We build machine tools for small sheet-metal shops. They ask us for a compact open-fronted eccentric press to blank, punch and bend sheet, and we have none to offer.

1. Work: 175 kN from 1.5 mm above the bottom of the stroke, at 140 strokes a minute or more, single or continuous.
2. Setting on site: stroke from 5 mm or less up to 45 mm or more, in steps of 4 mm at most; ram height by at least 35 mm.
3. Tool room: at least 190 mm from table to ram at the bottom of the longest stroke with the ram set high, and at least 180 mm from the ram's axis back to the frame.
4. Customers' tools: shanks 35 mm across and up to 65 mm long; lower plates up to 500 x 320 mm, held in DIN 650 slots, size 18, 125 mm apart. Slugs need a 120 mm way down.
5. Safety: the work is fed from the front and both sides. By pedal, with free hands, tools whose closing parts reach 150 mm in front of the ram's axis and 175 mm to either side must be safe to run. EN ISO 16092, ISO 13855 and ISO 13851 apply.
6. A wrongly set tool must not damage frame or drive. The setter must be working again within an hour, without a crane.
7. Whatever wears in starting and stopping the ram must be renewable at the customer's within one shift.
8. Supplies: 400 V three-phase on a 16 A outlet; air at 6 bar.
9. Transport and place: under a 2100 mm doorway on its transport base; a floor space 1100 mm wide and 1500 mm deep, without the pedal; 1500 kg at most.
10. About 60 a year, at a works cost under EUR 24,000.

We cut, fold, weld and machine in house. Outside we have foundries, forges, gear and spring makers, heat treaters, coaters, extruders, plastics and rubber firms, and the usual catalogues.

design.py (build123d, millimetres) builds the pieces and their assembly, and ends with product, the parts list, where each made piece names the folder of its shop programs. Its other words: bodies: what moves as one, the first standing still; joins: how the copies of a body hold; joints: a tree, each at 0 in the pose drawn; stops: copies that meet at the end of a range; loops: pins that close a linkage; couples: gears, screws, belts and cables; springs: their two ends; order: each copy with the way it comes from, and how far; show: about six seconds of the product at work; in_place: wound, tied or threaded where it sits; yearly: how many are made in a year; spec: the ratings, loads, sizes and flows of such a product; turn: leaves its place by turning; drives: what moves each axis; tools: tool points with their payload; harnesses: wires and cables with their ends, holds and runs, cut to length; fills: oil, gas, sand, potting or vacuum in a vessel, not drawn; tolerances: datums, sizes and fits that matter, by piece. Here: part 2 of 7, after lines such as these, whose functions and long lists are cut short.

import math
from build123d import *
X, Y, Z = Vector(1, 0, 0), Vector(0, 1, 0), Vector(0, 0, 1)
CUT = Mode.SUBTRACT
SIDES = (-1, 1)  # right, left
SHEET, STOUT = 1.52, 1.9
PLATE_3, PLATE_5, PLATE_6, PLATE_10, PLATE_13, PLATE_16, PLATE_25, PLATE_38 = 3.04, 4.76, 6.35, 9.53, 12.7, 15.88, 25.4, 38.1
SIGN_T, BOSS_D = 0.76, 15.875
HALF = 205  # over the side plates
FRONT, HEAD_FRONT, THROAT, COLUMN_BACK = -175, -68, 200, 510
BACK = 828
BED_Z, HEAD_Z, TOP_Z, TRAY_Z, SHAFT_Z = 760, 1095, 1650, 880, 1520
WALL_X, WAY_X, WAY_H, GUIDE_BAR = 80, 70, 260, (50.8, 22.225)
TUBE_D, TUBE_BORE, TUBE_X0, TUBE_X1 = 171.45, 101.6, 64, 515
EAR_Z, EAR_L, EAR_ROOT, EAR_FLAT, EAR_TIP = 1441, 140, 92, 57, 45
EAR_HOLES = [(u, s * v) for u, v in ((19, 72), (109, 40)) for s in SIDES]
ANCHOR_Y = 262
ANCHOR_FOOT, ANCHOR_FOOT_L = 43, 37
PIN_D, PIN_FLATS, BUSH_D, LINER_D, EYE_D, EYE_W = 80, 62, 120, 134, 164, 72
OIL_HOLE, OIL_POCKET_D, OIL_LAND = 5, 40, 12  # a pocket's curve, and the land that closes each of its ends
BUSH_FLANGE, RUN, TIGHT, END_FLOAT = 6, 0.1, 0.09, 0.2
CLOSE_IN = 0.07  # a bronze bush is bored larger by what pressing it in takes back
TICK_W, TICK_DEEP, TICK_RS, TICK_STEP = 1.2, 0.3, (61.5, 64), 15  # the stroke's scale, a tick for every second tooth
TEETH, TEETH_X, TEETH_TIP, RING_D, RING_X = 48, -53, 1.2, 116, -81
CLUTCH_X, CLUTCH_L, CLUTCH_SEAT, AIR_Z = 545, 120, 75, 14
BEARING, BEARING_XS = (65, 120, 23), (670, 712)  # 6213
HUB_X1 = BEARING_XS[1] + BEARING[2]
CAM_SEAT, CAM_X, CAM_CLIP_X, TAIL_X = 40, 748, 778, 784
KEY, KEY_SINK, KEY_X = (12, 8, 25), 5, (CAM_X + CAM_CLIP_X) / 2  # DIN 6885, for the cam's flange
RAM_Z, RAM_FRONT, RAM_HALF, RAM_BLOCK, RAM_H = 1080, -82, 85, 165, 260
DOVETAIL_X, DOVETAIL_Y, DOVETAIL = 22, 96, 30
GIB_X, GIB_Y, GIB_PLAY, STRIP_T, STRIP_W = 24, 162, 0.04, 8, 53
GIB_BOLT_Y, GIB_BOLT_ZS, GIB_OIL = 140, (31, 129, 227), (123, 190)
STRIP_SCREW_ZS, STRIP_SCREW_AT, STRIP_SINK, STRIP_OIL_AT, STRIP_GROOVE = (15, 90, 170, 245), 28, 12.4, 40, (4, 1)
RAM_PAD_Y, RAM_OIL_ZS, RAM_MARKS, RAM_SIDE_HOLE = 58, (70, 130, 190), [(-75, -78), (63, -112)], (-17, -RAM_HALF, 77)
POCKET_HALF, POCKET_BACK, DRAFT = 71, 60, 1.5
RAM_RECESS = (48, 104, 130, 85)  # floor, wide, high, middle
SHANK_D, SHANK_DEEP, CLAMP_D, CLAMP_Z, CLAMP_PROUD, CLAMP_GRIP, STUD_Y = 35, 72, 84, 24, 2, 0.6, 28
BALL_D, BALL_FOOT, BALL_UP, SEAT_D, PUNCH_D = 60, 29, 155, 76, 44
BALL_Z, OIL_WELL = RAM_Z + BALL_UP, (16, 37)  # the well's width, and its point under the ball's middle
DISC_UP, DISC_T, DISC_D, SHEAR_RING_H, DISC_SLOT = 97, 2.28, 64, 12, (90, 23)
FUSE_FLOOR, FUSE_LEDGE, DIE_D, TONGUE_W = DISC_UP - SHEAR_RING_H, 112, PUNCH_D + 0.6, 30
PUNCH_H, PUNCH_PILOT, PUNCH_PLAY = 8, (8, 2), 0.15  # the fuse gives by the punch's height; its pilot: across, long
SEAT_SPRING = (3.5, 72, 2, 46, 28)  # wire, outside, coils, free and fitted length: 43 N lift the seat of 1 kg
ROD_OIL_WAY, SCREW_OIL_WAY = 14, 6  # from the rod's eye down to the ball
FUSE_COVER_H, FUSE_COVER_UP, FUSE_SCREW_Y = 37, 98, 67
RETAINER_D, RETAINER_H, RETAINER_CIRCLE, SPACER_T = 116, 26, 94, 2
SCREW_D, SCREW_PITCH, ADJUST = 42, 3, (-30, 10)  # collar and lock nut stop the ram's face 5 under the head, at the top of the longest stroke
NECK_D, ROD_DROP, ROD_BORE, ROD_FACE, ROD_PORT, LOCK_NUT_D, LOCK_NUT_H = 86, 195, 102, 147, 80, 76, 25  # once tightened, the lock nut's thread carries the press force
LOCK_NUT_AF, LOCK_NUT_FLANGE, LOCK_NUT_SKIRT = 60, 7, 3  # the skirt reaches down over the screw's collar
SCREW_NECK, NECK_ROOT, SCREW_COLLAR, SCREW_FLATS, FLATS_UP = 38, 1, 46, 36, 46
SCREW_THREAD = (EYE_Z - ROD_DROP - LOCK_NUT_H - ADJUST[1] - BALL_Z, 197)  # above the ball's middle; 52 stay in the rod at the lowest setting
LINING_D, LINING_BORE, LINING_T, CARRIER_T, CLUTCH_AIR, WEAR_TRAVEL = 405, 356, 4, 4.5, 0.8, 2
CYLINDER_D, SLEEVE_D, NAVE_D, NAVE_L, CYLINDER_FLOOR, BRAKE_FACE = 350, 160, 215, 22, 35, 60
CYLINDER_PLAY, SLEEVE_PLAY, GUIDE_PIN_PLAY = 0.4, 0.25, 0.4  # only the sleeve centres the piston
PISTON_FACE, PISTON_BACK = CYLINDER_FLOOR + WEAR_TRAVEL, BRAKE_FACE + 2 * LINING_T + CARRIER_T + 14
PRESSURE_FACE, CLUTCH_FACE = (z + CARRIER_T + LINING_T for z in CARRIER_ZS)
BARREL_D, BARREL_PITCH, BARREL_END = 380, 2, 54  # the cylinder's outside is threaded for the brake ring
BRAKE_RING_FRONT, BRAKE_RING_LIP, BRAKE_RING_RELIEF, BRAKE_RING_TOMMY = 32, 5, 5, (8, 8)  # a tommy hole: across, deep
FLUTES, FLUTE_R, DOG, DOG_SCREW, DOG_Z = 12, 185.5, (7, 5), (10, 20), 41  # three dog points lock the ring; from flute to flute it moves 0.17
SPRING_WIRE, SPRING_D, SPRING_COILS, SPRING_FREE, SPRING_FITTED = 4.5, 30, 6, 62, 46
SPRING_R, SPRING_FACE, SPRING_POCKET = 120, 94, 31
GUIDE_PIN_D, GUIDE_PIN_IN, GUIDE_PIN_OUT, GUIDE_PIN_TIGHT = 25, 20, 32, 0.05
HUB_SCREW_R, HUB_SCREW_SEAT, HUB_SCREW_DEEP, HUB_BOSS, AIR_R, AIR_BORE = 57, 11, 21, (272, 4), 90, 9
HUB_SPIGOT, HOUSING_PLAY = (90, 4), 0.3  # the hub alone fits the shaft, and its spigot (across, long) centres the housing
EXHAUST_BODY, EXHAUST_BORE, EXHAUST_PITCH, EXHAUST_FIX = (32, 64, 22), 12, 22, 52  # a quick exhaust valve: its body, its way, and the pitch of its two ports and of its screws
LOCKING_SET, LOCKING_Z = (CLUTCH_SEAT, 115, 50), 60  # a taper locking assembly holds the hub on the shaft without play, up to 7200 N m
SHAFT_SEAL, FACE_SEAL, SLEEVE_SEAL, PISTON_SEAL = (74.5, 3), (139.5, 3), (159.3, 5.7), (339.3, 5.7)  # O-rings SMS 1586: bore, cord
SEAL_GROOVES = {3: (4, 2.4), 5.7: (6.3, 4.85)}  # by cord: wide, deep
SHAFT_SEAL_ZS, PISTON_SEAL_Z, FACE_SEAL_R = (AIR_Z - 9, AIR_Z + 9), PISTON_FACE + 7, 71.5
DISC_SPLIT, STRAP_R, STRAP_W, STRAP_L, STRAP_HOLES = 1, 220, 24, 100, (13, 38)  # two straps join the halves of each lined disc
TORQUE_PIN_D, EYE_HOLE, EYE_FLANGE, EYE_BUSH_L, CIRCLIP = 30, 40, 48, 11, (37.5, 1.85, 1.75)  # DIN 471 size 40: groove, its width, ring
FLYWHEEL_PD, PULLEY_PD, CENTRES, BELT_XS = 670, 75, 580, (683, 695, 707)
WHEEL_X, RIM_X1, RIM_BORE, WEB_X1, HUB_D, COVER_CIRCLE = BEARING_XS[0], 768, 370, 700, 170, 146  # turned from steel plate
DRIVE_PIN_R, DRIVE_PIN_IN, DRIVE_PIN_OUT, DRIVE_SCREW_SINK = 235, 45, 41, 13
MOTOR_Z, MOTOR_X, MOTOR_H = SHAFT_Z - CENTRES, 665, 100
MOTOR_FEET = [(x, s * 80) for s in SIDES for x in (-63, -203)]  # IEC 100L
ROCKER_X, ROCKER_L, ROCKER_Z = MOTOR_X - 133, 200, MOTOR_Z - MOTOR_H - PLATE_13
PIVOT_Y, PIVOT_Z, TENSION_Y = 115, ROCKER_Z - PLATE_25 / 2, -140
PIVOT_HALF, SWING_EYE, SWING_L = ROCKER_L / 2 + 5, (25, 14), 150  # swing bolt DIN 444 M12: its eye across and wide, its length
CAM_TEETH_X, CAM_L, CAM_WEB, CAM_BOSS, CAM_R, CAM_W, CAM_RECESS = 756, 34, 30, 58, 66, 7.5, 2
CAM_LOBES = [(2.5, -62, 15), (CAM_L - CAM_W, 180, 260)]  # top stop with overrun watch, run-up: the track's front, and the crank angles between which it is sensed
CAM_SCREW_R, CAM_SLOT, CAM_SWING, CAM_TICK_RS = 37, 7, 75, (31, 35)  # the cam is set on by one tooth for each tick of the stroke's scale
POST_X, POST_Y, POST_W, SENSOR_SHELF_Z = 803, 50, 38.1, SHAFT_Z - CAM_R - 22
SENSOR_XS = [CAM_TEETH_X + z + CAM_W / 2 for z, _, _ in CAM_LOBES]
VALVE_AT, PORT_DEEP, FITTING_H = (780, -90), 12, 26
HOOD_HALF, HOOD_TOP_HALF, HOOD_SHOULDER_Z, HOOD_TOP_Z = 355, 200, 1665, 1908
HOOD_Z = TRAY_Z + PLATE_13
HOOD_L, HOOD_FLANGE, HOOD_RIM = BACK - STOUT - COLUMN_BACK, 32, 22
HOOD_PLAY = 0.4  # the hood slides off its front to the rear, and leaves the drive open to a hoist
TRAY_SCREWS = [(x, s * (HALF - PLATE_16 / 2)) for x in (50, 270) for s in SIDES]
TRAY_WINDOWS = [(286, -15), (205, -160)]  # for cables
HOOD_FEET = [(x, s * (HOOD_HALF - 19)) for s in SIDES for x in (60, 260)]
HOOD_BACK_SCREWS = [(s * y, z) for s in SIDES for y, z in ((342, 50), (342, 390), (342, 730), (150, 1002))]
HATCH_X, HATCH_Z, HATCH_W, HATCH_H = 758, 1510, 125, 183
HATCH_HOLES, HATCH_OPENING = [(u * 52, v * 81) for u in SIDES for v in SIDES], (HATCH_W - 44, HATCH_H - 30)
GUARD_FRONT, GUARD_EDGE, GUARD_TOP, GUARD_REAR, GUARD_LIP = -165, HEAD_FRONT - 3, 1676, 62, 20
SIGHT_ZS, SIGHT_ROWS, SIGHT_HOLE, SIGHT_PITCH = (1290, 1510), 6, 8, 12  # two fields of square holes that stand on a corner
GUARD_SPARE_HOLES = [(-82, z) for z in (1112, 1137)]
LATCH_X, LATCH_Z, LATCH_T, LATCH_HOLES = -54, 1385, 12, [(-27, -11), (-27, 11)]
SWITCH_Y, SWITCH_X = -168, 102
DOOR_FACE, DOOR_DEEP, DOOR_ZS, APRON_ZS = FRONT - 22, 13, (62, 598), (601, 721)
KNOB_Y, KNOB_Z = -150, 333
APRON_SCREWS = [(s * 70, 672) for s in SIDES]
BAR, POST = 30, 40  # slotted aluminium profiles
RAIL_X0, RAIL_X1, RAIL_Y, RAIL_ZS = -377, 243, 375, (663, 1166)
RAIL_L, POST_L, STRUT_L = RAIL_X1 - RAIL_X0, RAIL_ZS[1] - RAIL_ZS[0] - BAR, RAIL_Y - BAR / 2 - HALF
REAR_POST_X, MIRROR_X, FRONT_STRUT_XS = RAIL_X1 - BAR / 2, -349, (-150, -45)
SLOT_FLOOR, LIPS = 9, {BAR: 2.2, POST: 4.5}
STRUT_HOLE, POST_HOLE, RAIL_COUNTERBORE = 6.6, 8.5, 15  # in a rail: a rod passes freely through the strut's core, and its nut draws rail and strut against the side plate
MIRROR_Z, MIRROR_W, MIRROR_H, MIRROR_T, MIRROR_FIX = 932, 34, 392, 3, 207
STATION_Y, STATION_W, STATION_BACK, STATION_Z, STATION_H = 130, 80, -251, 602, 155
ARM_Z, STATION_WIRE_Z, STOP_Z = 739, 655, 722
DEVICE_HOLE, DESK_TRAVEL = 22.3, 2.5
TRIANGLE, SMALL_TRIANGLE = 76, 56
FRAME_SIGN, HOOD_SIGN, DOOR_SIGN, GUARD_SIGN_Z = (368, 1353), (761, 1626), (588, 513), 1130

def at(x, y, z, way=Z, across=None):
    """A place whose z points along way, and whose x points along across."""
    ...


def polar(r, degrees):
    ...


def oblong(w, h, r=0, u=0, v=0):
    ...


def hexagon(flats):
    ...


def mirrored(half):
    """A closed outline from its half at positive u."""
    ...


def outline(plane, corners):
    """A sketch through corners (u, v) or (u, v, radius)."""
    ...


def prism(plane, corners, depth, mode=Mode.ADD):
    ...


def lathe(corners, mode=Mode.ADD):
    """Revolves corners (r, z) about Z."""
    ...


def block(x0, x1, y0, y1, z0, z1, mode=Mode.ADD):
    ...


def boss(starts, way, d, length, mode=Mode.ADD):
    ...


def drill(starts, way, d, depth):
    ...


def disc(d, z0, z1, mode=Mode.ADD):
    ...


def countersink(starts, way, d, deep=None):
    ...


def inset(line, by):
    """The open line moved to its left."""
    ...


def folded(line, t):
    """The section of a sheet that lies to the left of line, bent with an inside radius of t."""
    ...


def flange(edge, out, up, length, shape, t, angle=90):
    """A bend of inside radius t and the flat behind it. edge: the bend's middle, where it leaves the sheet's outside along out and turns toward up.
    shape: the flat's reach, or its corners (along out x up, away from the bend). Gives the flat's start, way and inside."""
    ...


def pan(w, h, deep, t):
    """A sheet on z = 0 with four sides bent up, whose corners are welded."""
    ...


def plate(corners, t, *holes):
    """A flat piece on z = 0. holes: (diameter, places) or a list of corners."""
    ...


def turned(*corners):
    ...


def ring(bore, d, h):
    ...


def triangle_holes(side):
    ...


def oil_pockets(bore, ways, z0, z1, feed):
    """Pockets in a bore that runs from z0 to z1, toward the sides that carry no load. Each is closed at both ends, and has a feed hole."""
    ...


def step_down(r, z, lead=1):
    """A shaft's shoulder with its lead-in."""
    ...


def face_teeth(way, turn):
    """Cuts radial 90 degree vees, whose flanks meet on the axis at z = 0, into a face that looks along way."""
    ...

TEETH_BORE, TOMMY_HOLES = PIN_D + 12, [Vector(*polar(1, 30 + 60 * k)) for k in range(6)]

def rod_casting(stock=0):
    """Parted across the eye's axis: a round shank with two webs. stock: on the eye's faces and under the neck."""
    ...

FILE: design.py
def make_connecting_rod():
    """The origin is the eye's middle."""
    with BuildPart() as rod:
        add(rod_casting())
        drill([(-EYE_W, 0, 0)], X, LINER_D, 2 * EYE_W)
        for s in SIDES:
            countersink([(s * EYE_W / 2, 0, 0)], -s * X, LINER_D + 2, 1)
        disc(SCREW_D, -ROD_DROP, -ROD_DROP + ROD_BORE, CUT)
        disc(ROD_OIL_WAY, -ROD_DROP, 0, CUT)
        disc(OIL_HOLE, 0, EYE_D / 2, CUT)
        disc(8, ROD_PORT - 10, EYE_D / 2, CUT)  # M8 x 1 oil port
        disc(16, ROD_PORT, EYE_D / 2, CUT)
    return rod.part


def make_rod_liner():
    r, out, half = (BUSH_D + CLOSE_IN) / 2, (LINER_D + TIGHT) / 2, EYE_W / 2
    with BuildPart() as liner:
        lathe([(r + 1, -half), (out, -half), (out, half - 3), (out - 1, half), (r + 1, half), (r, half - 1), (r, 1 - half)])
        oil_pockets(BUSH_D, [X], -half, half, 0)
        drill([(0, 0, 0)], -X, OIL_HOLE, BUSH_D)  # the oil goes on to the ball
    return liner.part


def make_adjusting_screw():
    """The origin is the ball's middle."""
    (start, tip), neck, collar, r = SCREW_THREAD, SCREW_NECK / 2, SCREW_COLLAR / 2, SCREW_D / 2
    with BuildPart() as screw:
        Sphere((BALL_D - RUN) / 2)
        disc(BALL_D, -BALL_D, -BALL_FOOT, CUT)
        lathe([(0, 0), (neck, 0), (neck, FLATS_UP - 5, NECK_ROOT), (collar, FLATS_UP - 5), (collar, FLATS_UP), (0, FLATS_UP)])
        prism(Plane.XY.offset(FLATS_UP), hexagon(SCREW_FLATS), start - 2 - FLATS_UP)
        lathe([(0, start - 2), (collar, start - 2), (collar, start), (neck, start, NECK_ROOT), (neck, start + 5, NECK_ROOT), (r, start + 5), (r, tip - 2), (r - 2, tip), (0, tip)])
        disc(SCREW_OIL_WAY, -BALL_FOOT, tip, CUT)
    return screw.part


def make_screw_lock_nut():
    """Its thread begins at z = 0."""
    r, under, corner = LOCK_NUT_D / 2, LOCK_NUT_H - LOCK_NUT_FLANGE, LOCK_NUT_AF / 2 + 1
    with BuildPart() as lock:
        lathe([(0, -LOCK_NUT_SKIRT), (corner, -LOCK_NUT_SKIRT), (r, 4 - LOCK_NUT_SKIRT), *step_down(r, LOCK_NUT_H), (0, LOCK_NUT_H)])
        with BuildSketch(Plane.XY.offset(under)):
            Circle(LOCK_NUT_D)
            Polygon(*hexagon(LOCK_NUT_AF), align=None, mode=CUT)
        extrude(amount=-LOCK_NUT_H, mode=CUT)
        disc(SCREW_D, 0, LOCK_NUT_H, CUT)
        disc(SCREW_COLLAR + 1, -LOCK_NUT_SKIRT, 0, CUT)
    return lock.part


SEAT_FOOT, SEAT_SHOULDER, SEAT_STEM, SEAT_ROOT = DISC_UP + DISC_T + PUNCH_H - BALL_UP, FUSE_LEDGE + SEAT_SPRING[-1] - BALL_UP, DISC_D - 0.4, 0.6
TONGUE_REACH = -RAM_FRONT - PLATE_5 - 0.1
DRAW_HOLE = ((-TONGUE_REACH, 0, SHEAR_RING_H / 2), 6, 16)  # place, thread, deep


def make_ball_seat():  # it stands on the shear punch
    r, stem, (well, point) = (SEAT_D - RUN) / 2, SEAT_STEM / 2, OIL_WELL
    with BuildPart() as seat:
        lathe([(0, SEAT_FOOT), (stem - 1, SEAT_FOOT), (stem, SEAT_FOOT + 1), (stem, SEAT_SHOULDER, SEAT_ROOT), (r - 1, SEAT_SHOULDER), (r, SEAT_SHOULDER + 1), (r, -3), (0, -3)])
        Sphere(BALL_D / 2, mode=CUT)
        lathe([(0, -point), (well / 2, well / 2 / math.tan(math.radians(59)) - point), (well / 2, 0), (0, 0)], CUT)
    return seat.part


def make_seat_spring():
    wire, d, _, _, fitted = SEAT_SPRING
    return ring(d - 2 * wire, d, fitted)


def tongued(d):
    """A round with a tongue that reaches to the fuse cover."""
    with BuildSketch() as shape:
        Circle(d / 2)
        Polygon(*[corner[:2] for corner in oblong(TONGUE_REACH, TONGUE_W, u=-TONGUE_REACH / 2)], align=None)
        fillet(shape.vertices().group_by(Axis.X)[1], 8)
        fillet(shape.vertices().group_by(Axis.X)[0], 4)
    return shape.sketch


def make_shear_disc():  # hard strip: stays elastic to 230 kN and shears at about 280 kN
    with BuildPart() as fuse:
        extrude(tongued(DISC_D - 0.3), DISC_T)
        disc(PUNCH_PILOT[0], 0, DISC_T, CUT)
    return fuse.part


def make_shear_punch():  # its pilot centres it on the disc; after an overload it stays in the disc and comes out with the drawer
    r, (pilot, long) = PUNCH_D / 2, PUNCH_PILOT
    tip = (pilot - PUNCH_PLAY) / 2
    return turned((0, -long), (tip - 0.5, -long), (tip, 0.5 - long), (tip, 0), (r, 0), *step_down(r, PUNCH_H), (0, PUNCH_H))


def make_shear_ring():  # a drawer: a screw of the cover pulls it out to the front, with the sheared disc, the slug and the punch
    with BuildPart() as die:
        extrude(tongued(DISC_D - RUN), SHEAR_RING_H)
        disc(DIE_D, 0, SHEAR_RING_H, CUT)
        drill(DRAW_HOLE[:1], X, *DRAW_HOLE[1:])
    return die.part


RETAINER_SCREWS = [polar(RETAINER_CIRCLE / 2, 45 + 90 * k) for k in range(4)]
JACK_SCREWS = [polar(RETAINER_CIRCLE / 2, 90 * k) for k in range(4)]
SPACER_SPLIT = 22.5  # half way between two screws


def make_ball_retainer():
    under = RAM_BLOCK + SPACER_T - BALL_UP
    top, r, spigot = under + RETAINER_H, RETAINER_D / 2, (SEAT_D - RUN) / 2
    with BuildPart() as retainer:
        lathe([(24, 2), (spigot - 1, 2), (spigot, 3), (spigot, under), (r, under), (r, top - 2), (r - 2, top), (26, top), (24, top - 2)])
        Sphere(BALL_D / 2, mode=CUT)
        drill([(x, y, top) for x, y in RETAINER_SCREWS], -Z, 11, RETAINER_H)
        drill([(x, y, top) for x, y in RETAINER_SCREWS], -Z, 17, 10)
        drill([(x, y, top) for x, y in JACK_SCREWS], -Z, 10, RETAINER_H)
    return retainer.part


def make_retainer_spacer():
    """Half of the ring that the retainer is bolted down on. The pair is ground to leave the ball 0.1 of play, and ground thinner as it wears."""
    with BuildPart() as spacer:
        add(ring(SEAT_D + 1, RETAINER_D - 2, SPACER_T))
        block(-RETAINER_D, RETAINER_D, -RETAINER_D, 0.5, 0, SPACER_T, CUT)
        drill([(*polar(RETAINER_CIRCLE / 2, SPACER_SPLIT + 45 * k), 0) for k in range(4)], Z, 11, SPACER_T)
    return spacer.part


def on_dovetail(along, off=0):
    """A point so far along the left dovetail face, and so far off it."""
    cos, sin = polar(1, DOVETAIL)
    return DOVETAIL_X + along * cos - off * sin, DOVETAIL_Y + along * sin + off * cos


def dovetail_at(x, off=0):
    cos, sin = polar(1, DOVETAIL)
    return on_dovetail((x - DOVETAIL_X + off * sin) / cos, off)


OFF_DOVETAIL = Vector(*polar(1, DOVETAIL + 90))
RAM_BACK = WAY_X - GIB_PLAY
RAM_FLANK = [(DOVETAIL_X, RAM_HALF), on_dovetail(0), dovetail_at(RAM_BACK - 3), (RAM_BACK, dovetail_at(RAM_BACK - 3)[1])]


def hollow_ram(over=0):
    """Cuts the cast room round the rod, open to the front between two cheeks. over: how far the casting stands beyond the ram."""
    floor, front, top = RAM_BLOCK + 1, RAM_FRONT - 30, RAM_H + over
    room = extrude(outline(Plane.XY.offset(floor), [(front, -POCKET_HALF), (POCKET_BACK, -POCKET_HALF, 40), (POCKET_BACK, POCKET_HALF, 40), (front, POCKET_HALF)]),
                   top - floor, dir=Z, taper=-DRAFT, mode=Mode.PRIVATE)
    add(room.fillet(8, room.edges().group_by(Axis.Z)[0]), mode=CUT)
    cheek = [(front, floor), (-76, floor, 3), (-72, floor + 12, 8), (-22, floor + 31, 55), (-4, RAM_H), (-3, top + 4), (front, top + 4)]
    prism(Plane.XZ.offset(-2 * RAM_HALF), cheek, 4 * RAM_HALF, CUT)


def ram_recess():  # cored between the rear pads
    floor, wide, high, up = RAM_RECESS
    with BuildPart() as recess:
        prism(Plane.YZ.offset(floor), oblong(wide, high, 15, v=up), RAM_BACK + 10 - floor)
        fillet(recess.edges().group_by(Axis.X)[0], 8)
    return recess.part


def make_ram():
    """The origin is the shank bore's mouth."""
    half, recess = [(RAM_FRONT, RAM_HALF), *RAM_FLANK, (RAM_BACK, RAM_PAD_Y), (RAM_BACK - 2, RAM_PAD_Y)], ram_recess()
    with BuildPart() as ram:
        prism(Plane.XY, half + [(x, -y) for x, y in reversed(half)], RAM_H)
        hollow_ram()
        add(recess, mode=CUT)
        disc(RETAINER_D + 1, RAM_BLOCK, RAM_H, CUT)
        disc(SEAT_D, FUSE_LEDGE, RAM_BLOCK, CUT)
        disc(DISC_D, FUSE_FLOOR, FUSE_LEDGE, CUT)
        countersink([(0, 0, RAM_BLOCK)], -Z, SEAT_D + 2, 1)
        drill([(x, y, RAM_BLOCK) for x, y in RETAINER_SCREWS], -Z, 10, 26)
        block(RAM_FRONT, RAM_FRONT + PLATE_5, -RAM_HALF, RAM_HALF, FUSE_COVER_UP - FUSE_COVER_H / 2, FUSE_COVER_UP + FUSE_COVER_H / 2, CUT)
        with BuildSketch(Plane((0, 0, FUSE_FLOOR + DISC_SLOT[1] / 2), Y, -X)):  # the shear ring's way out, level with its floor
            SlotOverall(*DISC_SLOT)
        extrude(amount=-RAM_FRONT, mode=CUT)
        drill([(RAM_FRONT, s * FUSE_SCREW_Y, FUSE_COVER_UP) for s in SIDES], X, 6, 21)
        drill([(0, 0, CLAMP_Z)], -X, CLAMP_D, -RAM_FRONT)
        drill([(0, s * STUD_Y, CLAMP_Z) for s in SIDES], X, 14, 32)
        disc(SHANK_D, 0, SHANK_DEEP, CUT)  # tool shank 35 H7
        countersink([(0, 0, 0)], Z, SHANK_D + 4)
        drill([RAM_SIDE_HOLE], Y, 8, 12)
        drill([(x, y, 0) for x, y in RAM_MARKS], Z, 5, 8)
        countersink([(x, y, 0) for x, y in RAM_MARKS], Z, 9)
        for z in RAM_OIL_ZS:  # oil grooves across the rear pads
            block(RAM_BACK - STRIP_GROOVE[1], RAM_BACK, -2 * RAM_HALF, 2 * RAM_HALF, z - STRIP_GROOVE[0] / 2, z + STRIP_GROOVE[0] / 2, CUT)
    return ram.part


def make_shank_clamp():
    face = RAM_FRONT - CLAMP_PROUD
    with BuildPart() as clamp:
        boss([(face, 0, CLAMP_Z)], X, CLAMP_D - 0.4, -face)
        block(face, 0, -CLAMP_D, CLAMP_D, -CLAMP_D, 0, CUT)
        drill([(CLAMP_GRIP, 0, 0)], Z, SHANK_D, SHANK_DEEP)  # a shank lifts it off its seat by CLAMP_GRIP
        countersink([(CLAMP_GRIP, 0, 0)], Z, SHANK_D + 4)
        drill([(face, s * STUD_Y, CLAMP_Z) for s in SIDES], X, 15, -face)
        drill([(face, 0, CLAMP_Z)], X, 10.2, -face)
        drill([(face, 0, CLAMP_Z)], X, 12, 30)  # for a screw that draws the block out
    return clamp.part


def make_fuse_cover():
    with BuildPart() as cover:
        add(plate(oblong(2 * RAM_HALF, FUSE_COVER_H - 0.6), PLATE_5, (6.6, [(s * FUSE_SCREW_Y, 0) for s in SIDES])))
        countersink([(s * FUSE_SCREW_Y, 0, PLATE_5) for s in SIDES], -Z, 13.44)
    return cover.part


def make_left_gib():
    with BuildPart() as gib:
        prism(Plane.XY, [dovetail_at(GIB_X, STRIP_T), dovetail_at(WAY_X, STRIP_T), (WAY_X, GIB_Y), (GIB_X, GIB_Y)], WAY_H)
        drill([(GIB_X, GIB_BOLT_Y, z) for z in GIB_BOLT_ZS], X, 11.5, WAY_X)
        drill([(GIB_X, *GIB_OIL)], X, 4, WAY_X)
        drill([(GIB_X, *GIB_OIL)], X, 8, 10)  # M8 x 1 oil port
        drill([(*on_dovetail(STRIP_SCREW_AT, STRIP_T), z) for z in STRIP_SCREW_ZS], OFF_DOVETAIL, 5, 13)
    return gib.part


def make_right_gib():
    return mirror(make_left_gib(), Plane.XZ)


STRIP_H, STRIP_FEED = STRIP_T - GIB_PLAY, GIB_OIL[1] - WAY_H / 2
STRIP_EDGE = [(GIB_X - DOVETAIL_X + off * polar(1, DOVETAIL)[1]) / polar(1, DOVETAIL)[0] for off in (STRIP_T, GIB_PLAY)]  # the front edge, at the back and at the face
STRIP_ZIGZAG = [(14, -STRIP_FEED - 35), (STRIP_OIL_AT, -STRIP_FEED), (45, -25), (14, 0), (45, 25), (STRIP_OIL_AT, STRIP_FEED), (14, STRIP_FEED + 35)]


def make_gib_strip():
    """Its back is z = 0, and x runs along the dovetail. It fits either side: one of its two feed holes meets the gib's."""
    screws, feeds = [(STRIP_SCREW_AT, z - WAY_H / 2, STRIP_H) for z in STRIP_SCREW_ZS], [(STRIP_OIL_AT, s * STRIP_FEED) for s in SIDES]
    with BuildPart() as strip:
        prism(Plane.XZ.offset(-WAY_H / 2), [(STRIP_EDGE[0], 0), (STRIP_W, 0), (STRIP_W, STRIP_H), (STRIP_EDGE[1], STRIP_H)], WAY_H)
        drill([*screws, *((*p, STRIP_H) for p in feeds)], -Z, 5.5, STRIP_H)
        countersink(screws, -Z, STRIP_SINK)  # the heads lie under the face
        with BuildSketch(Plane.XY.offset(STRIP_H)):  # oil grooves, with a branch to the ram's rear pad
            for a, b in [*zip(STRIP_ZIGZAG, STRIP_ZIGZAG[1:]), *(((u, v), (STRIP_W, v)) for u, v in feeds)]:
                SlotArc(Edge.make_line(a, b), STRIP_GROOVE[0])
        extrude(amount=-STRIP_GROOVE[1], mode=CUT)
    return strip.part


# ---- Clutch and brake
HUB_SCREWS = [polar(HUB_SCREW_R, 30 + 60 * k) for k in range(6)]
GUIDE_PINS, CLUTCH_SPRINGS = ([polar(SPRING_R, 22.5 * k) for k in range(16) if (k % 4 == 2) == pin] for pin in (True, False))
BRAKE_EYE, CLUTCH_EYE = (EAR_Z - SHAFT_Z, ANCHOR_Y), (0, DRIVE_PIN_R)


def seal_groove(seal, d, z, way=1):
    """The floor's radius and both flanks of the groove for an O-ring that seals on the diameter d; way: outward or inward from it."""
    wide, deep = SEAL_GROOVES[seal[1]]
    return d / 2 + way * deep, z - wide / 2, z + wide / 2


HOUSING_GROOVES = [*(seal_groove(SHAFT_SEAL, CLUTCH_SEAT, z) for z in SHAFT_SEAL_ZS), (CLUTCH_SEAT / 2 + 3.5, AIR_Z - 5, AIR_Z + 5)]
SLEEVE_GROOVE, PISTON_GROOVE = seal_groove(SLEEVE_SEAL, SLEEVE_D, PISTON_SEAL_Z), seal_groove(PISTON_SEAL, CYLINDER_D, PISTON_SEAL_Z, -1)
REGISTER_FLOOR, HOUSING_R = CYLINDER_FLOOR - HUB_SPIGOT[1] - 0.5, (CLUTCH_SEAT + HOUSING_PLAY) / 2
HOUSING_BORE = [(CYLINDER_D / 2 + 1.2, BARREL_END), (CYLINDER_D / 2, BARREL_END - 3), (CYLINDER_D / 2, CYLINDER_FLOOR), (HUB_SPIGOT[0] / 2 + 0.5, CYLINDER_FLOOR), (HUB_SPIGOT[0] / 2, CYLINDER_FLOOR - 0.5),
                (HUB_SPIGOT[0] / 2, REGISTER_FLOOR), (HOUSING_R + 1, REGISTER_FLOOR), (HOUSING_R, REGISTER_FLOOR - 1), (HOUSING_R, 0.5)]
THIRDS = [Vector(*polar(1, 180 + 120 * k)) for k in range(3)]  # the air's drillings, and the brake ring's screws
EXHAUST_SEATS = [at(way.X * AIR_R, way.Y * AIR_R, 0, -Z, way) for way in THIRDS]  # on the nave's front, at each valve's inlet
EXHAUST_HOLES, PORT_MOUTH = [(0, (EXHAUST_PITCH + s * EXHAUST_FIX) / 2) for s in SIDES], (17, 3)  # a port opens into the cylinder so wide and so deep
CYLINDER_PORTS = [(place * Pos(0, EXHAUST_PITCH)).position for place in EXHAUST_SEATS]
EXHAUST_SCREWS = [place * Pos(hole) for place in EXHAUST_SEATS for hole in EXHAUST_HOLES]


def make_clutch_housing():
    """The ring cylinder. The air comes out of the shaft into a groove between two seals, and goes on through the quick exhaust valves."""
    nave, barrel = NAVE_D / 2, BARREL_D / 2
    wide, deep = SEAL_GROOVES[FACE_SEAL[1]]
    with BuildPart() as housing:
        lathe([(HOUSING_R + 0.5, 0), (nave - 1, 0), (nave, 1), (nave, NAVE_L, 2), (barrel - 1.5, NAVE_L), (barrel, NAVE_L + 1.5), *step_down(barrel, BARREL_END, 1.5), *HOUSING_BORE])
        for r, z0, z1 in HOUSING_GROOVES:
            disc(2 * r, z0, z1, CUT)
        lathe(oblong(wide, 2 * deep, u=FACE_SEAL_R, v=CYLINDER_FLOOR), CUT)
        with BuildSketch(Plane.XY.offset(NAVE_L)):
            with PolarLocations(barrel, FLUTES):
                SlotCenterToCenter(2 * (barrel - FLUTE_R), DOG[0] + RUN)
        extrude(amount=BARREL_END - NAVE_L, mode=CUT)
        drill([(u, v, 0) for u, v in HUB_SCREWS], Z, 11, CYLINDER_FLOOR)
        drill([(u, v, 0) for u, v in HUB_SCREWS], Z, 17, HUB_SCREW_SEAT)
        for way in THIRDS:
            drill([way * nave + Z * AIR_Z], -way, AIR_BORE, nave - HOUSING_R)
            drill([way * nave + Z * AIR_Z], -way, 10, 11)  # M10 x 1 for the plug
        drill([place.position for place in EXHAUST_SEATS], Z, AIR_BORE - 0.5, AIR_Z)
        drill(CYLINDER_PORTS, Z, EXHAUST_BORE, CYLINDER_FLOOR)
        drill([port + Z * CYLINDER_FLOOR for port in CYLINDER_PORTS], -Z, *PORT_MOUTH)
        drill([place.position for place in EXHAUST_SCREWS], Z, 5, 14)
    return housing.part


BRAKE_RING_THREAD = (BRAKE_RING_FRONT, BRAKE_FACE - BRAKE_RING_LIP - BRAKE_RING_RELIEF)


def make_brake_ring():
    """The brake's fixed face. With the air on it is screwed up to a feeler of CLUTCH_AIR."""
    (front, end), r, lip, rim, under = BRAKE_RING_THREAD, BARREL_D / 2, LINING_BORE / 2 - 1, LINING_D / 2, BRAKE_FACE - BRAKE_RING_LIP
    with BuildPart() as brake:
        lathe([(r, front), (rim - 1, front), (rim, front + 1), (rim, BRAKE_FACE), (lip, BRAKE_FACE), (lip, under), (r + 0.5, under), (r + 0.5, end), (r, end)])
        for way in THIRDS:
            drill([way * rim + Z * DOG_Z], -way, DOG_SCREW[0], rim - lip)
            drill([-way * rim + Z * DOG_Z], way, *BRAKE_RING_TOMMY)
    return brake.part


def make_clutch_piston():
    """Its flange lies between the two lined discs."""
    bore, r, rim = SLEEVE_D / 2, (CYLINDER_D - CYLINDER_PLAY) / 2, LINING_D / 2
    (inner, z0, z1), (outer, *_) = SLEEVE_GROOVE, PISTON_GROOVE
    with BuildPart() as piston:
        lathe([(bore, PISTON_FACE + 1), (bore + 1, PISTON_FACE), (r - 1, PISTON_FACE), (r, PISTON_FACE + 1), (r, PRESSURE_FACE, 2), (rim, PRESSURE_FACE), (rim, PISTON_BACK), (bore + 1, PISTON_BACK), (bore, PISTON_BACK - 1)])
        disc(2 * inner, z0, z1, CUT)
        lathe([(outer, z0), (r, z0), (r, z1), (outer, z1)], CUT)
        drill([(u, v, SPRING_FACE - SPRING_FITTED) for u, v in CLUTCH_SPRINGS], Z, SPRING_POCKET, SPRING_FITTED)
        drill([(u, v, PISTON_BACK) for u, v in GUIDE_PINS], -Z, GUIDE_PIN_D, GUIDE_PIN_OUT + 1)
    return piston.part


def make_clutch_hub():
    """Locked on the shaft. Its sleeve carries the piston, and its rim is the clutch's fixed face."""
    bore, lock, sleeve, step, rim, (back, high) = CLUTCH_SEAT / 2, LOCKING_SET[1] / 2, (SLEEVE_D - SLEEVE_PLAY) / 2, SPRING_R + 22, LINING_D / 2, HUB_BOSS
    spigot, nose = (HUB_SPIGOT[0] - 0.02) / 2, CYLINDER_FLOOR - HUB_SPIGOT[1]
    with BuildPart() as hub:
        lathe([(bore, nose + 1), (bore + 1, nose), (spigot - 1, nose), (spigot, nose + 1), (spigot, CYLINDER_FLOOR),
               (sleeve - 1.2, CYLINDER_FLOOR), (sleeve, CYLINDER_FLOOR + 3), (sleeve, SPRING_FACE, 1.5), (step, SPRING_FACE),
               (step + 8, CLUTCH_FACE, 4), (rim, CLUTCH_FACE), (rim, CLUTCH_L - high), (back / 2, CLUTCH_L - high), (back / 2, CLUTCH_L),
               (lock + 1, CLUTCH_L), (lock, CLUTCH_L - 1), (lock, LOCKING_Z), (bore, LOCKING_Z)])
        drill([(u, v, CYLINDER_FLOOR) for u, v in HUB_SCREWS], Z, 10, HUB_SCREW_DEEP)
        drill([(u, v, SPRING_FACE) for u, v in GUIDE_PINS], Z, GUIDE_PIN_D, GUIDE_PIN_IN + 1)
    return hub.part


def make_guide_pin():
    """It is pressed into the hub as far as z = 0, and turns the piston with it."""
    free, tight = (GUIDE_PIN_D - GUIDE_PIN_PLAY) / 2, (GUIDE_PIN_D + GUIDE_PIN_TIGHT) / 2
    return turned((0, -GUIDE_PIN_IN), (tight - 0.5, -GUIDE_PIN_IN), (tight, 1.5 - GUIDE_PIN_IN), (tight, 0), (free, 0.5), (free, GUIDE_PIN_OUT - 1.5), (free - 1.5, GUIDE_PIN_OUT), (0, GUIDE_PIN_OUT))


def make_clutch_spring():
    return ring(SPRING_D - 2 * SPRING_WIRE, SPRING_D, SPRING_FITTED)


def halve():
    block(-LINING_D, LINING_D, -LINING_D, DISC_SPLIT / 2, 0, CARRIER_T, CUT)


def lining_carrier(eye):
    """Half of a ground steel ring that floats on two pins between the faces that grip its linings. With straps and pin undone it comes out sideways."""
    tip, root = math.hypot(*eye) + EYE_HOLE / 2 + 10, LINING_BORE / 2
    with BuildPart() as carrier:
        disc(LINING_D + 4, 0, CARRIER_T)
        prism(Plane((0, 0, 0), Vector(*eye), Z), [(root, -95), (tip, -26, 20), (tip, 26, 20), (root, 95)], CARRIER_T)
        prism(Plane.XY, oblong(2 * STRAP_R + STRAP_W, STRAP_L, 5), CARRIER_T)
        disc(LINING_BORE - 2, 0, CARRIER_T, CUT)
        halve()
        drill([(*eye, 0)], Z, EYE_HOLE, CARRIER_T)
        drill([(s * STRAP_R, v, 0) for s in SIDES for v in STRAP_HOLES], Z, 8.6, CARRIER_T)
    return carrier.part


def make_brake_disc():
    return lining_carrier(BRAKE_EYE)


def make_clutch_disc():
    return lining_carrier(CLUTCH_EYE)


def make_lining():
    with BuildPart() as lining:
        add(ring(LINING_BORE, LINING_D, LINING_T))
        halve()
    return lining.part


def make_disc_strap():
    return plate(oblong(STRAP_W, STRAP_L, 5), PLATE_10, (8, [(0, s * v) for s in SIDES for v in STRAP_HOLES]))


def make_eye_bush():
    """The back of its flange is z = 0."""
    (groove, wide, _), bore, seat = CIRCLIP, TORQUE_PIN_D / 2, EYE_HOLE / 2 - RUN
    with BuildPart() as bush:
        lathe([(bore + 1, -LINING_T), (EYE_FLANGE / 2, -LINING_T), (EYE_FLANGE / 2, 0), (seat, 0), *step_down(seat, EYE_BUSH_L), (bore + 1, EYE_BUSH_L), (bore, EYE_BUSH_L - 1), (bore, 1 - LINING_T)])
        lathe([(groove / 2, CARRIER_T), (seat, CARRIER_T), (seat, CARRIER_T + wide), (groove / 2, CARRIER_T + wide)], CUT)
    return bush.part


# ---- Flywheel drive
def belt_grooves(pitch_d, angle, origin):
    """Corners (r, z) of each. ISO 4183 SPZ: 8.5 wide at 2 under the rim, 11 deep."""
    slope, r = math.tan(math.radians(angle / 2)), pitch_d / 2
    return [[(r + up, x - origin + s * (4.25 + up * slope)) for up, s in ((3, -1), (-9, -1), (-9, 1), (3, 1))] for x in BELT_XS]

COVER_SCREWS = [polar(COVER_CIRCLE / 2, 30 + 60 * k) for k in range(6)]
SLING_HOLES, SLING_D = [(0, s * 135) for s in SIDES], 50
FLYWHEEL_GROOVES, PULLEY_GROOVES = belt_grooves(FLYWHEEL_PD, 38, WHEEL_X), belt_grooves(PULLEY_PD, 34, MOTOR_X)


def wheel_section():
    """Corners (r, z) of the front, from the bore outward, of the back, inward, and of the bore. The front is z = 0."""
    r, rim, hub, bore, first = FLYWHEEL_PD / 2 + 2, RIM_BORE / 2, HUB_D / 2, (BEARING[1] - 0.03) / 2, WHEEL_X + BEARING[2]  # bearing seats N7
    front = [(bore + 1, WHEEL_X), (r - 3, WHEEL_X), (r, WHEEL_X + 3)]
    back = [(r, RIM_X1 - 3), (r - 3, RIM_X1), (rim, RIM_X1), (rim - 2, WEB_X1, 10), (hub + 2, WEB_X1, 10), (hub, HUB_X1), (bore + 1, HUB_X1)]
    seats = [(bore, HUB_X1 - 1), (bore, BEARING_XS[1]), (bore - 5, BEARING_XS[1]), (bore - 5, first), (bore, first), (bore, WHEEL_X + 1)]
    return [[(u, x - WHEEL_X, *radius) for u, x, *radius in side] for side in (front, back, seats)]


def make_flywheel():
    with BuildPart() as wheel:
        lathe([corner for side in wheel_section() for corner in side])
        for groove in FLYWHEEL_GROOVES:
            lathe(groove, CUT)
        for d, x, deep in ((TORQUE_PIN_D, WHEEL_X, DRIVE_PIN_IN), (13.5, WHEEL_X, RIM_X1 - WHEEL_X), (20, RIM_X1 - DRIVE_SCREW_SINK, DRIVE_SCREW_SINK)):
            drill([(s * DRIVE_PIN_R, 0, x - WHEEL_X) for s in SIDES], Z, d, deep)
        drill([(u, v, 0) for u, v in SLING_HOLES], Z, SLING_D, WEB_X1 - WHEEL_X)
        drill([(u, v, HUB_X1 - WHEEL_X) for u, v in COVER_SCREWS], -Z, 6, 20)
    return wheel.part


def make_bearing_cover():
    with BuildPart() as cover:
        add(ring(92, HUB_D - 4, PLATE_6))
        drill([(u, v, 0) for u, v in COVER_SCREWS], Z, 6.6, PLATE_6)
        countersink([(u, v, PLATE_6) for u, v in COVER_SCREWS], -Z, 13.44)
    return cover.part


def make_bearing_spacer():
    return ring(BEARING[0] + 0.1, 78, BEARING_XS[1] - BEARING_XS[0] - BEARING[2])


def torque_pin(seat, spigot, long, *foot):
    """Carries a lined disc. A screw draws its spigot, which ends at z = 0, into a reamed hole of seat. foot: the corners from there to the shank."""
    r, fit = (TORQUE_PIN_D - RUN) / 2, seat / 2 - 0.01
    return turned((6, -spigot), (seat / 2 - 1, -spigot), (fit, 1 - spigot), (fit, 0), *foot, (r, long - 3), (r - 2, long), (0, long), (0, 28 - spigot), (6, 28 - spigot))


def make_anchor_pin():
    return torque_pin(24, 15, 114, (ANCHOR_FOOT / 2, 0), (ANCHOR_FOOT / 2, ANCHOR_FOOT_L), ((TORQUE_PIN_D - RUN) / 2, 2 * ANCHOR_FOOT_L))


def make_drive_pin():
    return torque_pin(TORQUE_PIN_D, DRIVE_PIN_IN, DRIVE_PIN_OUT, ((TORQUE_PIN_D - RUN) / 2, 1))


def make_pin_washer():
    return turned((6.5, 0), (26, 0), (26, 5), (25, 6), (6.5, 6))


PULLEY_BORE, PULLEY_HUB, PULLEY_L, PULLEY_RIM, PULLEY_KEY = 28, 54, 61, (9, 51), (8, 17.3)  # keyed hub 28


def make_pulley():
    """Its front, against the motor shaft's shoulder, is z = 0."""
    (z0, z1), bore, hub, r = PULLEY_RIM, PULLEY_BORE / 2, PULLEY_HUB / 2, PULLEY_PD / 2 + 2
    with BuildPart() as pulley:
        lathe([(bore, 1), (bore + 1, 0), (hub, 0), (hub, z0), (r, z0), (r, z1), (hub, z1), (hub, PULLEY_L), (bore, PULLEY_L)])
        for groove in PULLEY_GROOVES:
            lathe(groove, CUT)
        block(0, PULLEY_KEY[1], -PULLEY_KEY[0] / 2, PULLEY_KEY[0] / 2, 0, PULLEY_L, CUT)
    return pulley.part


def make_pulley_washer():
    return ring(10.5, 40, 4)


def make_motor_rocker():
    corners = oblong(ROCKER_L, PIVOT_Y - TENSION_Y + 50, 5, v=(PIVOT_Y + TENSION_Y) / 2)
    return plate(corners, PLATE_13, (11, [(MOTOR_X + x - ROCKER_X, y) for x, y in MOTOR_FEET]))


def make_rocker_bar():
    with BuildPart() as bar:
        prism(Plane.XY, oblong(PLATE_25, PLATE_25), 2 * PIVOT_HALF)
        for z, way in ((0, Z), (2 * PIVOT_HALF, -Z)):
            drill([(0, 0, z)], way, 12, 28)
    return bar.part


CAM_SCREW_ANGLES, CAM_KEYWAY = (90, 270), CAM_SEAT / 2 + 3.3
CAM_TICKS = [[polar(r, 360 * k / TEETH) for r in CAM_TICK_RS] for k in range(CAM_SWING * TEETH // 360 + 1)]
CAM_DOT = ((CAM_BOSS / 2 - 2.8, 0, CAM_CLIP_X - CAM_TEETH_X), 2.5, 1)  # the index on the flange: place, across, deep


def make_cam_flange():
    """Keyed to the shaft's tail. Its teeth's middle plane is z = 0."""
    front, back = CAM_X - CAM_TEETH_X, CAM_CLIP_X - CAM_TEETH_X
    with BuildPart() as hub:
        disc(RING_D, front, TEETH_TIP)
        face_teeth(1, 180 / TEETH)
        disc(TEETH_BORE, -CAM_RECESS, TEETH_TIP, CUT)
        disc(CAM_BOSS, front, back)
        disc(CAM_SEAT, front, back, CUT)
        block(0, CAM_KEYWAY, -KEY[0] / 2, KEY[0] / 2, front, back, CUT)
        drill([(*polar(CAM_SCREW_R, angle), front) for angle in CAM_SCREW_ANGLES], Z, 6, -front)
        drill(CAM_DOT[:1], -Z, *CAM_DOT[1:])
    return hub.part


def cam_track(start, stop):
    """The lobe faces the sensor, which stands under the shaft, between these crank angles."""
    with BuildSketch() as track:
        Circle(CAM_R)
        Polygon((0, 0), *(polar(2 * CAM_R, 180 - angle) for angle in (stop, (start + stop) / 2, start)), align=None, mode=Mode.INTERSECT)
        Circle(RING_D / 2)
        fillet(track.edges().filter_by(GeomType.LINE).vertices().sort_by_distance((0, 0, 0))[:2], 6.5)
    return track.sketch


def make_cam():
    """Both tracks in one piece, which face teeth lock to the flange. Its teeth's middle plane is z = 0."""
    with BuildPart() as cam:
        disc(RING_D, -TEETH_TIP, CAM_L)
        face_teeth(-1, 0)
        for z, *angles in CAM_LOBES:
            extrude(Pos(0, 0, z) * cam_track(*angles), CAM_W)
        disc(TEETH_BORE, -TEETH_TIP, CAM_RECESS, CUT)
        disc(TEETH_BORE, CAM_WEB, CAM_L, CUT)
        disc(CAM_BOSS + RUN, 0, CAM_L, CUT)
        with BuildSketch():
            for angle in CAM_SCREW_ANGLES:
                SlotArc(Edge.make_circle(CAM_SCREW_R, start_angle=angle, end_angle=angle + CAM_SWING), CAM_SLOT)
        extrude(amount=CAM_L, mode=CUT)
        with BuildSketch(Plane.XY.offset(CAM_WEB)):
            for tick in CAM_TICKS:
                SlotArc(Edge.make_line(*tick), TICK_W)
        extrude(amount=-TICK_DEEP, mode=CUT)
    return cam.part


def make_sensor_post():
    return plate(oblong(POST_W, POST_W, 4), SENSOR_SHELF_Z - HOOD_Z - PLATE_6, oblong(POST_W - 6, POST_W - 6, 1))


def make_post_foot():
    return plate(oblong(44, 100, 5), PLATE_6, (9, [(0, s * 37) for s in SIDES]), (20, [(0, 0)]))


def make_sensor_shelf():
    return plate([(u, v, 4) for u, v in ((-54, -66), (-4, -66), (-4, -25), (21, -25), (21, 25), (-54, 25))], PLATE_5, (12.5, [(x - POST_X, -POST_Y) for x in SENSOR_XS]))


# ---- Hood; the origin of its pieces is the middle of its front lower edge
HOOD_LINE = mirrored([(HOOD_HALF - HOOD_FLANGE, 0), (HOOD_HALF, 0), (HOOD_HALF, HOOD_SHOULDER_Z - HOOD_Z), (HOOD_TOP_HALF, HOOD_TOP_Z - HOOD_Z)])
HOOD_INSIDE, HOOD_SPIGOT = ([(u, v, STOUT + 0.5) for u, v in inset(HOOD_LINE, by)[1:-1]] for by in (STOUT, STOUT + HOOD_PLAY))


def make_tray():
    long, half = BACK - COLUMN_BACK, HOOD_HALF + 3
    tapped = [*HOOD_FEET, *((POST_X - COLUMN_BACK, POST_Y + s * 37) for s in SIDES), *((VALVE_AT[0] - COLUMN_BACK, VALVE_AT[1] + s * 50) for s in SIDES)]
    with BuildPart() as tray:
        add(plate([(0, -half), (long, -half), (long, half), (0, half), (0, 125), (232, 125, 20), (232, -125, 20), (0, -125)], PLATE_13, (9, TRAY_SCREWS), (8, tapped), (22, TRAY_WINDOWS)))
        countersink([(x, y, PLATE_13) for x, y in TRAY_SCREWS], -Z, 17.92)
    return tray.part


def make_hood():
    with BuildPart() as hood:
        prism(Plane.YZ, folded(HOOD_LINE, STOUT), HOOD_L)
        drill([(x, y, 0) for x, y in HOOD_FEET], Z, 9, STOUT)
        wall = Plane((-COLUMN_BACK, STOUT - HOOD_HALF, -HOOD_Z), X, -Y)
        prism(wall, oblong(*HATCH_OPENING, 8, HATCH_X, HATCH_Z), STOUT, CUT)
        drill([wall.from_local_coords((HATCH_X + u, HATCH_Z + v)) for u, v in HATCH_HOLES], -Y, 8.7, STOUT)
        drill([wall.from_local_coords((HOOD_SIGN[0] + u, HOOD_SIGN[1] + v)) for u, v in triangle_holes(SMALL_TRIANGLE)], -Y, 3.1, STOUT)
    return hood.part


def make_hood_front():
    step, over = HOOD_HALF - HOOD_FLANGE - 1, STOUT + HOOD_PLAY
    below = [(-step, over), (-step, 0), (-125, 0), (-125, 220, 20), (125, 220, 20), (125, 0), (step, 0), (step, over)]  # the motor's opening
    ears = [(s * (HALF + u), EAR_Z + v - HOOD_Z) for s in SIDES for u, v in EAR_HOLES]
    return plate(HOOD_SPIGOT + below, STOUT, (TUBE_D + 14, [(0, SHAFT_Z - HOOD_Z)]), (ANCHOR_FOOT + 4, [(s * ANCHOR_Y, EAR_Z - HOOD_Z) for s in SIDES]), (7, ears))


def rim_outline(outside):
    return outside + inset([p[:2] for p in outside], HOOD_RIM)[::-1]


def make_front_rim():
    return plate(rim_outline(HOOD_SPIGOT), PLATE_10)


def make_hood_rim():
    return plate(rim_outline(HOOD_INSIDE), PLATE_6, (6, HOOD_BACK_SCREWS))


def make_hood_back():
    vents = [oblong(120, 6, 2, s * 230, 60 + 16 * k) for s in SIDES for k in range(6)]
    up = SHAFT_Z - HOOD_Z  # the cam is set through a second hatch, which lies on its side
    return plate([(u, v, 4) for u, v in HOOD_LINE[1:-1]], STOUT, (7, HOOD_BACK_SCREWS), *vents, oblong(*HATCH_OPENING[::-1], 8, v=up), (8.7, [(v, up + u) for u, v in HATCH_HOLES]))


def make_hatch():
    return plate(oblong(HATCH_W, HATCH_H, 6), STOUT, (6.6, HATCH_HOLES))


# ---- Ram guard, base door and apron
def make_ram_guard():
    """The origin is the middle of its front lower edge."""
    bend, high = 2 * SHEET, GUARD_TOP - HEAD_Z
    side, roof, skirt = GUARD_EDGE - GUARD_FRONT - bend, GUARD_REAR - GUARD_FRONT - bend, GUARD_TOP - TOP_Z - 2
    half = (high - bend) / 2
    with BuildPart() as guard:
        block(0, SHEET, bend - HALF, HALF - bend, bend, high)
        flange((0, 0, bend), -Z, X, 2 * (HALF - bend) - 1, GUARD_LIP - bend, SHEET)
        for s in SIDES:
            cheek = [(-half, 0), (half, 0), (half, roof), (half - skirt, roof, 4), (half - skirt, side - bend, 4), (-half, side - bend)]
            flange((0, s * (HALF - bend), bend + half), s * Y, X, 2 * half, [(-s * u, *rest) for u, *rest in cheek], SHEET)
            flange(((GUARD_LIP + side) / 2, s * HALF, bend), -Z, -s * Y, side - GUARD_LIP - 2, PLATE_16 - bend, SHEET)
            flange((side, s * HALF, (bend + high - skirt - 7) / 2), X, -s * Y, high - skirt - bend - 9, PLATE_16 - bend, SHEET)
        with BuildSketch(Plane.YZ):
            with Locations(*[Location((0, z - HEAD_Z), 45) for z in SIGHT_ZS]), GridLocations(SIGHT_PITCH, SIGHT_PITCH, SIGHT_ROWS, SIGHT_ROWS):
                Rectangle(SIGHT_HOLE, SIGHT_HOLE)
        extrude(amount=SHEET, mode=CUT)
        drill([(x - GUARD_FRONT, HALF, z - HEAD_Z) for x, z in GUARD_SPARE_HOLES], -Y, 5, SHEET)
        drill([(LATCH_X + u - GUARD_FRONT, -HALF, LATCH_Z + v - HEAD_Z) for u, v in LATCH_HOLES], Y, 5.5, SHEET)
        drill([(0, u, GUARD_SIGN_Z + v - HEAD_Z) for u, v in triangle_holes(TRIANGLE)], X, 3.1, SHEET)
    return guard.part


def make_guard_roof():
    """The origin is the middle of the guard's front upper edge. The tab carries the switch's actuator."""
    rear, half = GUARD_REAR - GUARD_FRONT - 2 * SHEET, HALF - SHEET
    with BuildPart() as roof:
        prism(Plane.XY.offset(-SHEET), [(SHEET, -half, 2), (rear, -half), (rear, half), (SHEET, half, 2)], SHEET)
        block(rear, rear + 2, SWITCH_Y - 22, SWITCH_Y + 22, -SHEET, 0)
        flange((rear + 2, SWITCH_Y, 0), X, -Z, 44, 21, SHEET)
        drill([(rear, SWITCH_Y + s * 11, -15) for s in SIDES], X, 4.5, 10)
    return roof.part


def make_guard_latch():
    """The origin is under the locking screw."""
    with BuildPart() as latch:
        half = [(-38, 21, 3), (-15, 21, 3), (-15, 11, 3), (10, 11, 8)]
        add(plate(half + [(u, -v, r) for u, v, r in reversed(half)], LATCH_T, (5.5, LATCH_HOLES), (6.6, [(0, 0)])))
        drill([(u, v, LATCH_T) for u, v in LATCH_HOLES], -Z, 10, 5)
        disc(11, LATCH_T - 5, LATCH_T, CUT)
    return latch.part


def make_base_door():
    with BuildPart() as door:
        pan(2 * HALF, DOOR_ZS[1] - DOOR_ZS[0], DOOR_DEEP, SHEET)
        drill([(KNOB_Y, KNOB_Z - sum(DOOR_ZS) / 2, 0)], Z, DEVICE_HOLE, SHEET)
    return door.part


def make_base_door_seal():
    """It is glued to the frame, and the door's rim presses into it."""
    w, h = 2 * HALF, DOOR_ZS[1] - DOOR_ZS[0]
    return plate(oblong(w, h, 2), PLATE_13, oblong(w - 50, h - 50, 3))


def make_apron():
    middle = sum(APRON_ZS) / 2
    with BuildPart() as apron:
        pan(2 * HALF, APRON_ZS[1] - APRON_ZS[0], FRONT - DOOR_FACE, SHEET)
        drill([(y, z - middle, 0) for y, z in APRON_SCREWS], Z, 6.6, SHEET)
        drill([(s * STATION_Y, STATION_WIRE_Z - middle, 0) for s in SIDES], Z, 16.3, SHEET)
    return apron.part


def make_apron_boss():
    return ring(6.6, BOSS_D, FRONT - DOOR_FACE - SHEET)


# ---- Light barrier frames: slot 8 profiles, sawn to length along z
def slotted(size, long):
    lip, wide, floor = LIPS[size], {BAR: 8.25, POST: 10}[size], {BAR: SLOT_FLOOR, POST: 12.25}[size]
    slot = mirrored([(u, size / 2 - deep) for u, deep in ((4.1, 0), (4.1, lip), (wide, lip), (wide, lip + 2.5), (wide + lip + 2.5 - floor, floor))])
    with BuildSketch() as section:
        RectangleRounded(size, size, 2)
        Circle(3.4, mode=CUT)
        with PolarLocations(0, 4):
            Polygon(*slot, align=None, mode=CUT)
    extrude(section.sketch, long)


def rail(front_strut, outside):
    """z runs to the rear, x points up; the struts' nuts go in from outside along y."""
    with BuildPart() as bar:
        slotted(BAR, RAIL_L)
        stations = [x - RAIL_X0 for x in (front_strut, REAR_POST_X)]
        drill([(0, -BAR / 2, z) for z in stations], Y, STRUT_HOLE, BAR)
        for s in SIDES:
            drill([(0, s * BAR / 2, z) for z in stations], -s * Y, RAIL_COUNTERBORE, SLOT_FLOOR)
        drill([(outside * BAR / 2, 0, MIRROR_X - RAIL_X0)], -outside * X, POST_HOLE, BAR)
        drill([(outside * BAR / 2, 0, MIRROR_X - RAIL_X0)], -outside * X, RAIL_COUNTERBORE, SLOT_FLOOR)
    return bar.part


def make_lower_rail():
    return rail(FRONT_STRUT_XS[0], -1)


def make_upper_rail():
    return rail(FRONT_STRUT_XS[1], 1)


def profile(size, long, tapped=0):
    with BuildPart() as bar:
        slotted(size, long)
        if tapped:
            disc(8, 0, tapped, CUT)
            disc(8, long - tapped, long, CUT)
    return bar.part


def make_strut():
    return profile(BAR, STRUT_L)


def make_curtain_post():
    return profile(BAR, POST_L)


def make_mirror_post():
    return profile(POST, POST_L, 24)


def make_station_arm():
    return profile(BAR, FRONT - STATION_BACK)


CLIP_OUTLINE, CLIP_REBATE, CLIP_T = oblong(POST, 26, 2, v=-3), oblong(MIRROR_W + 0.2, 20, 3, v=MIRROR_H / 2 - MIRROR_FIX - 10), 7


def make_mirror_clip():
    with BuildPart() as clip:
        add(plate(CLIP_OUTLINE, CLIP_T, (5.5, [(0, 0)])))
        prism(Plane.XY, CLIP_REBATE, MIRROR_T, CUT)
    return clip.part
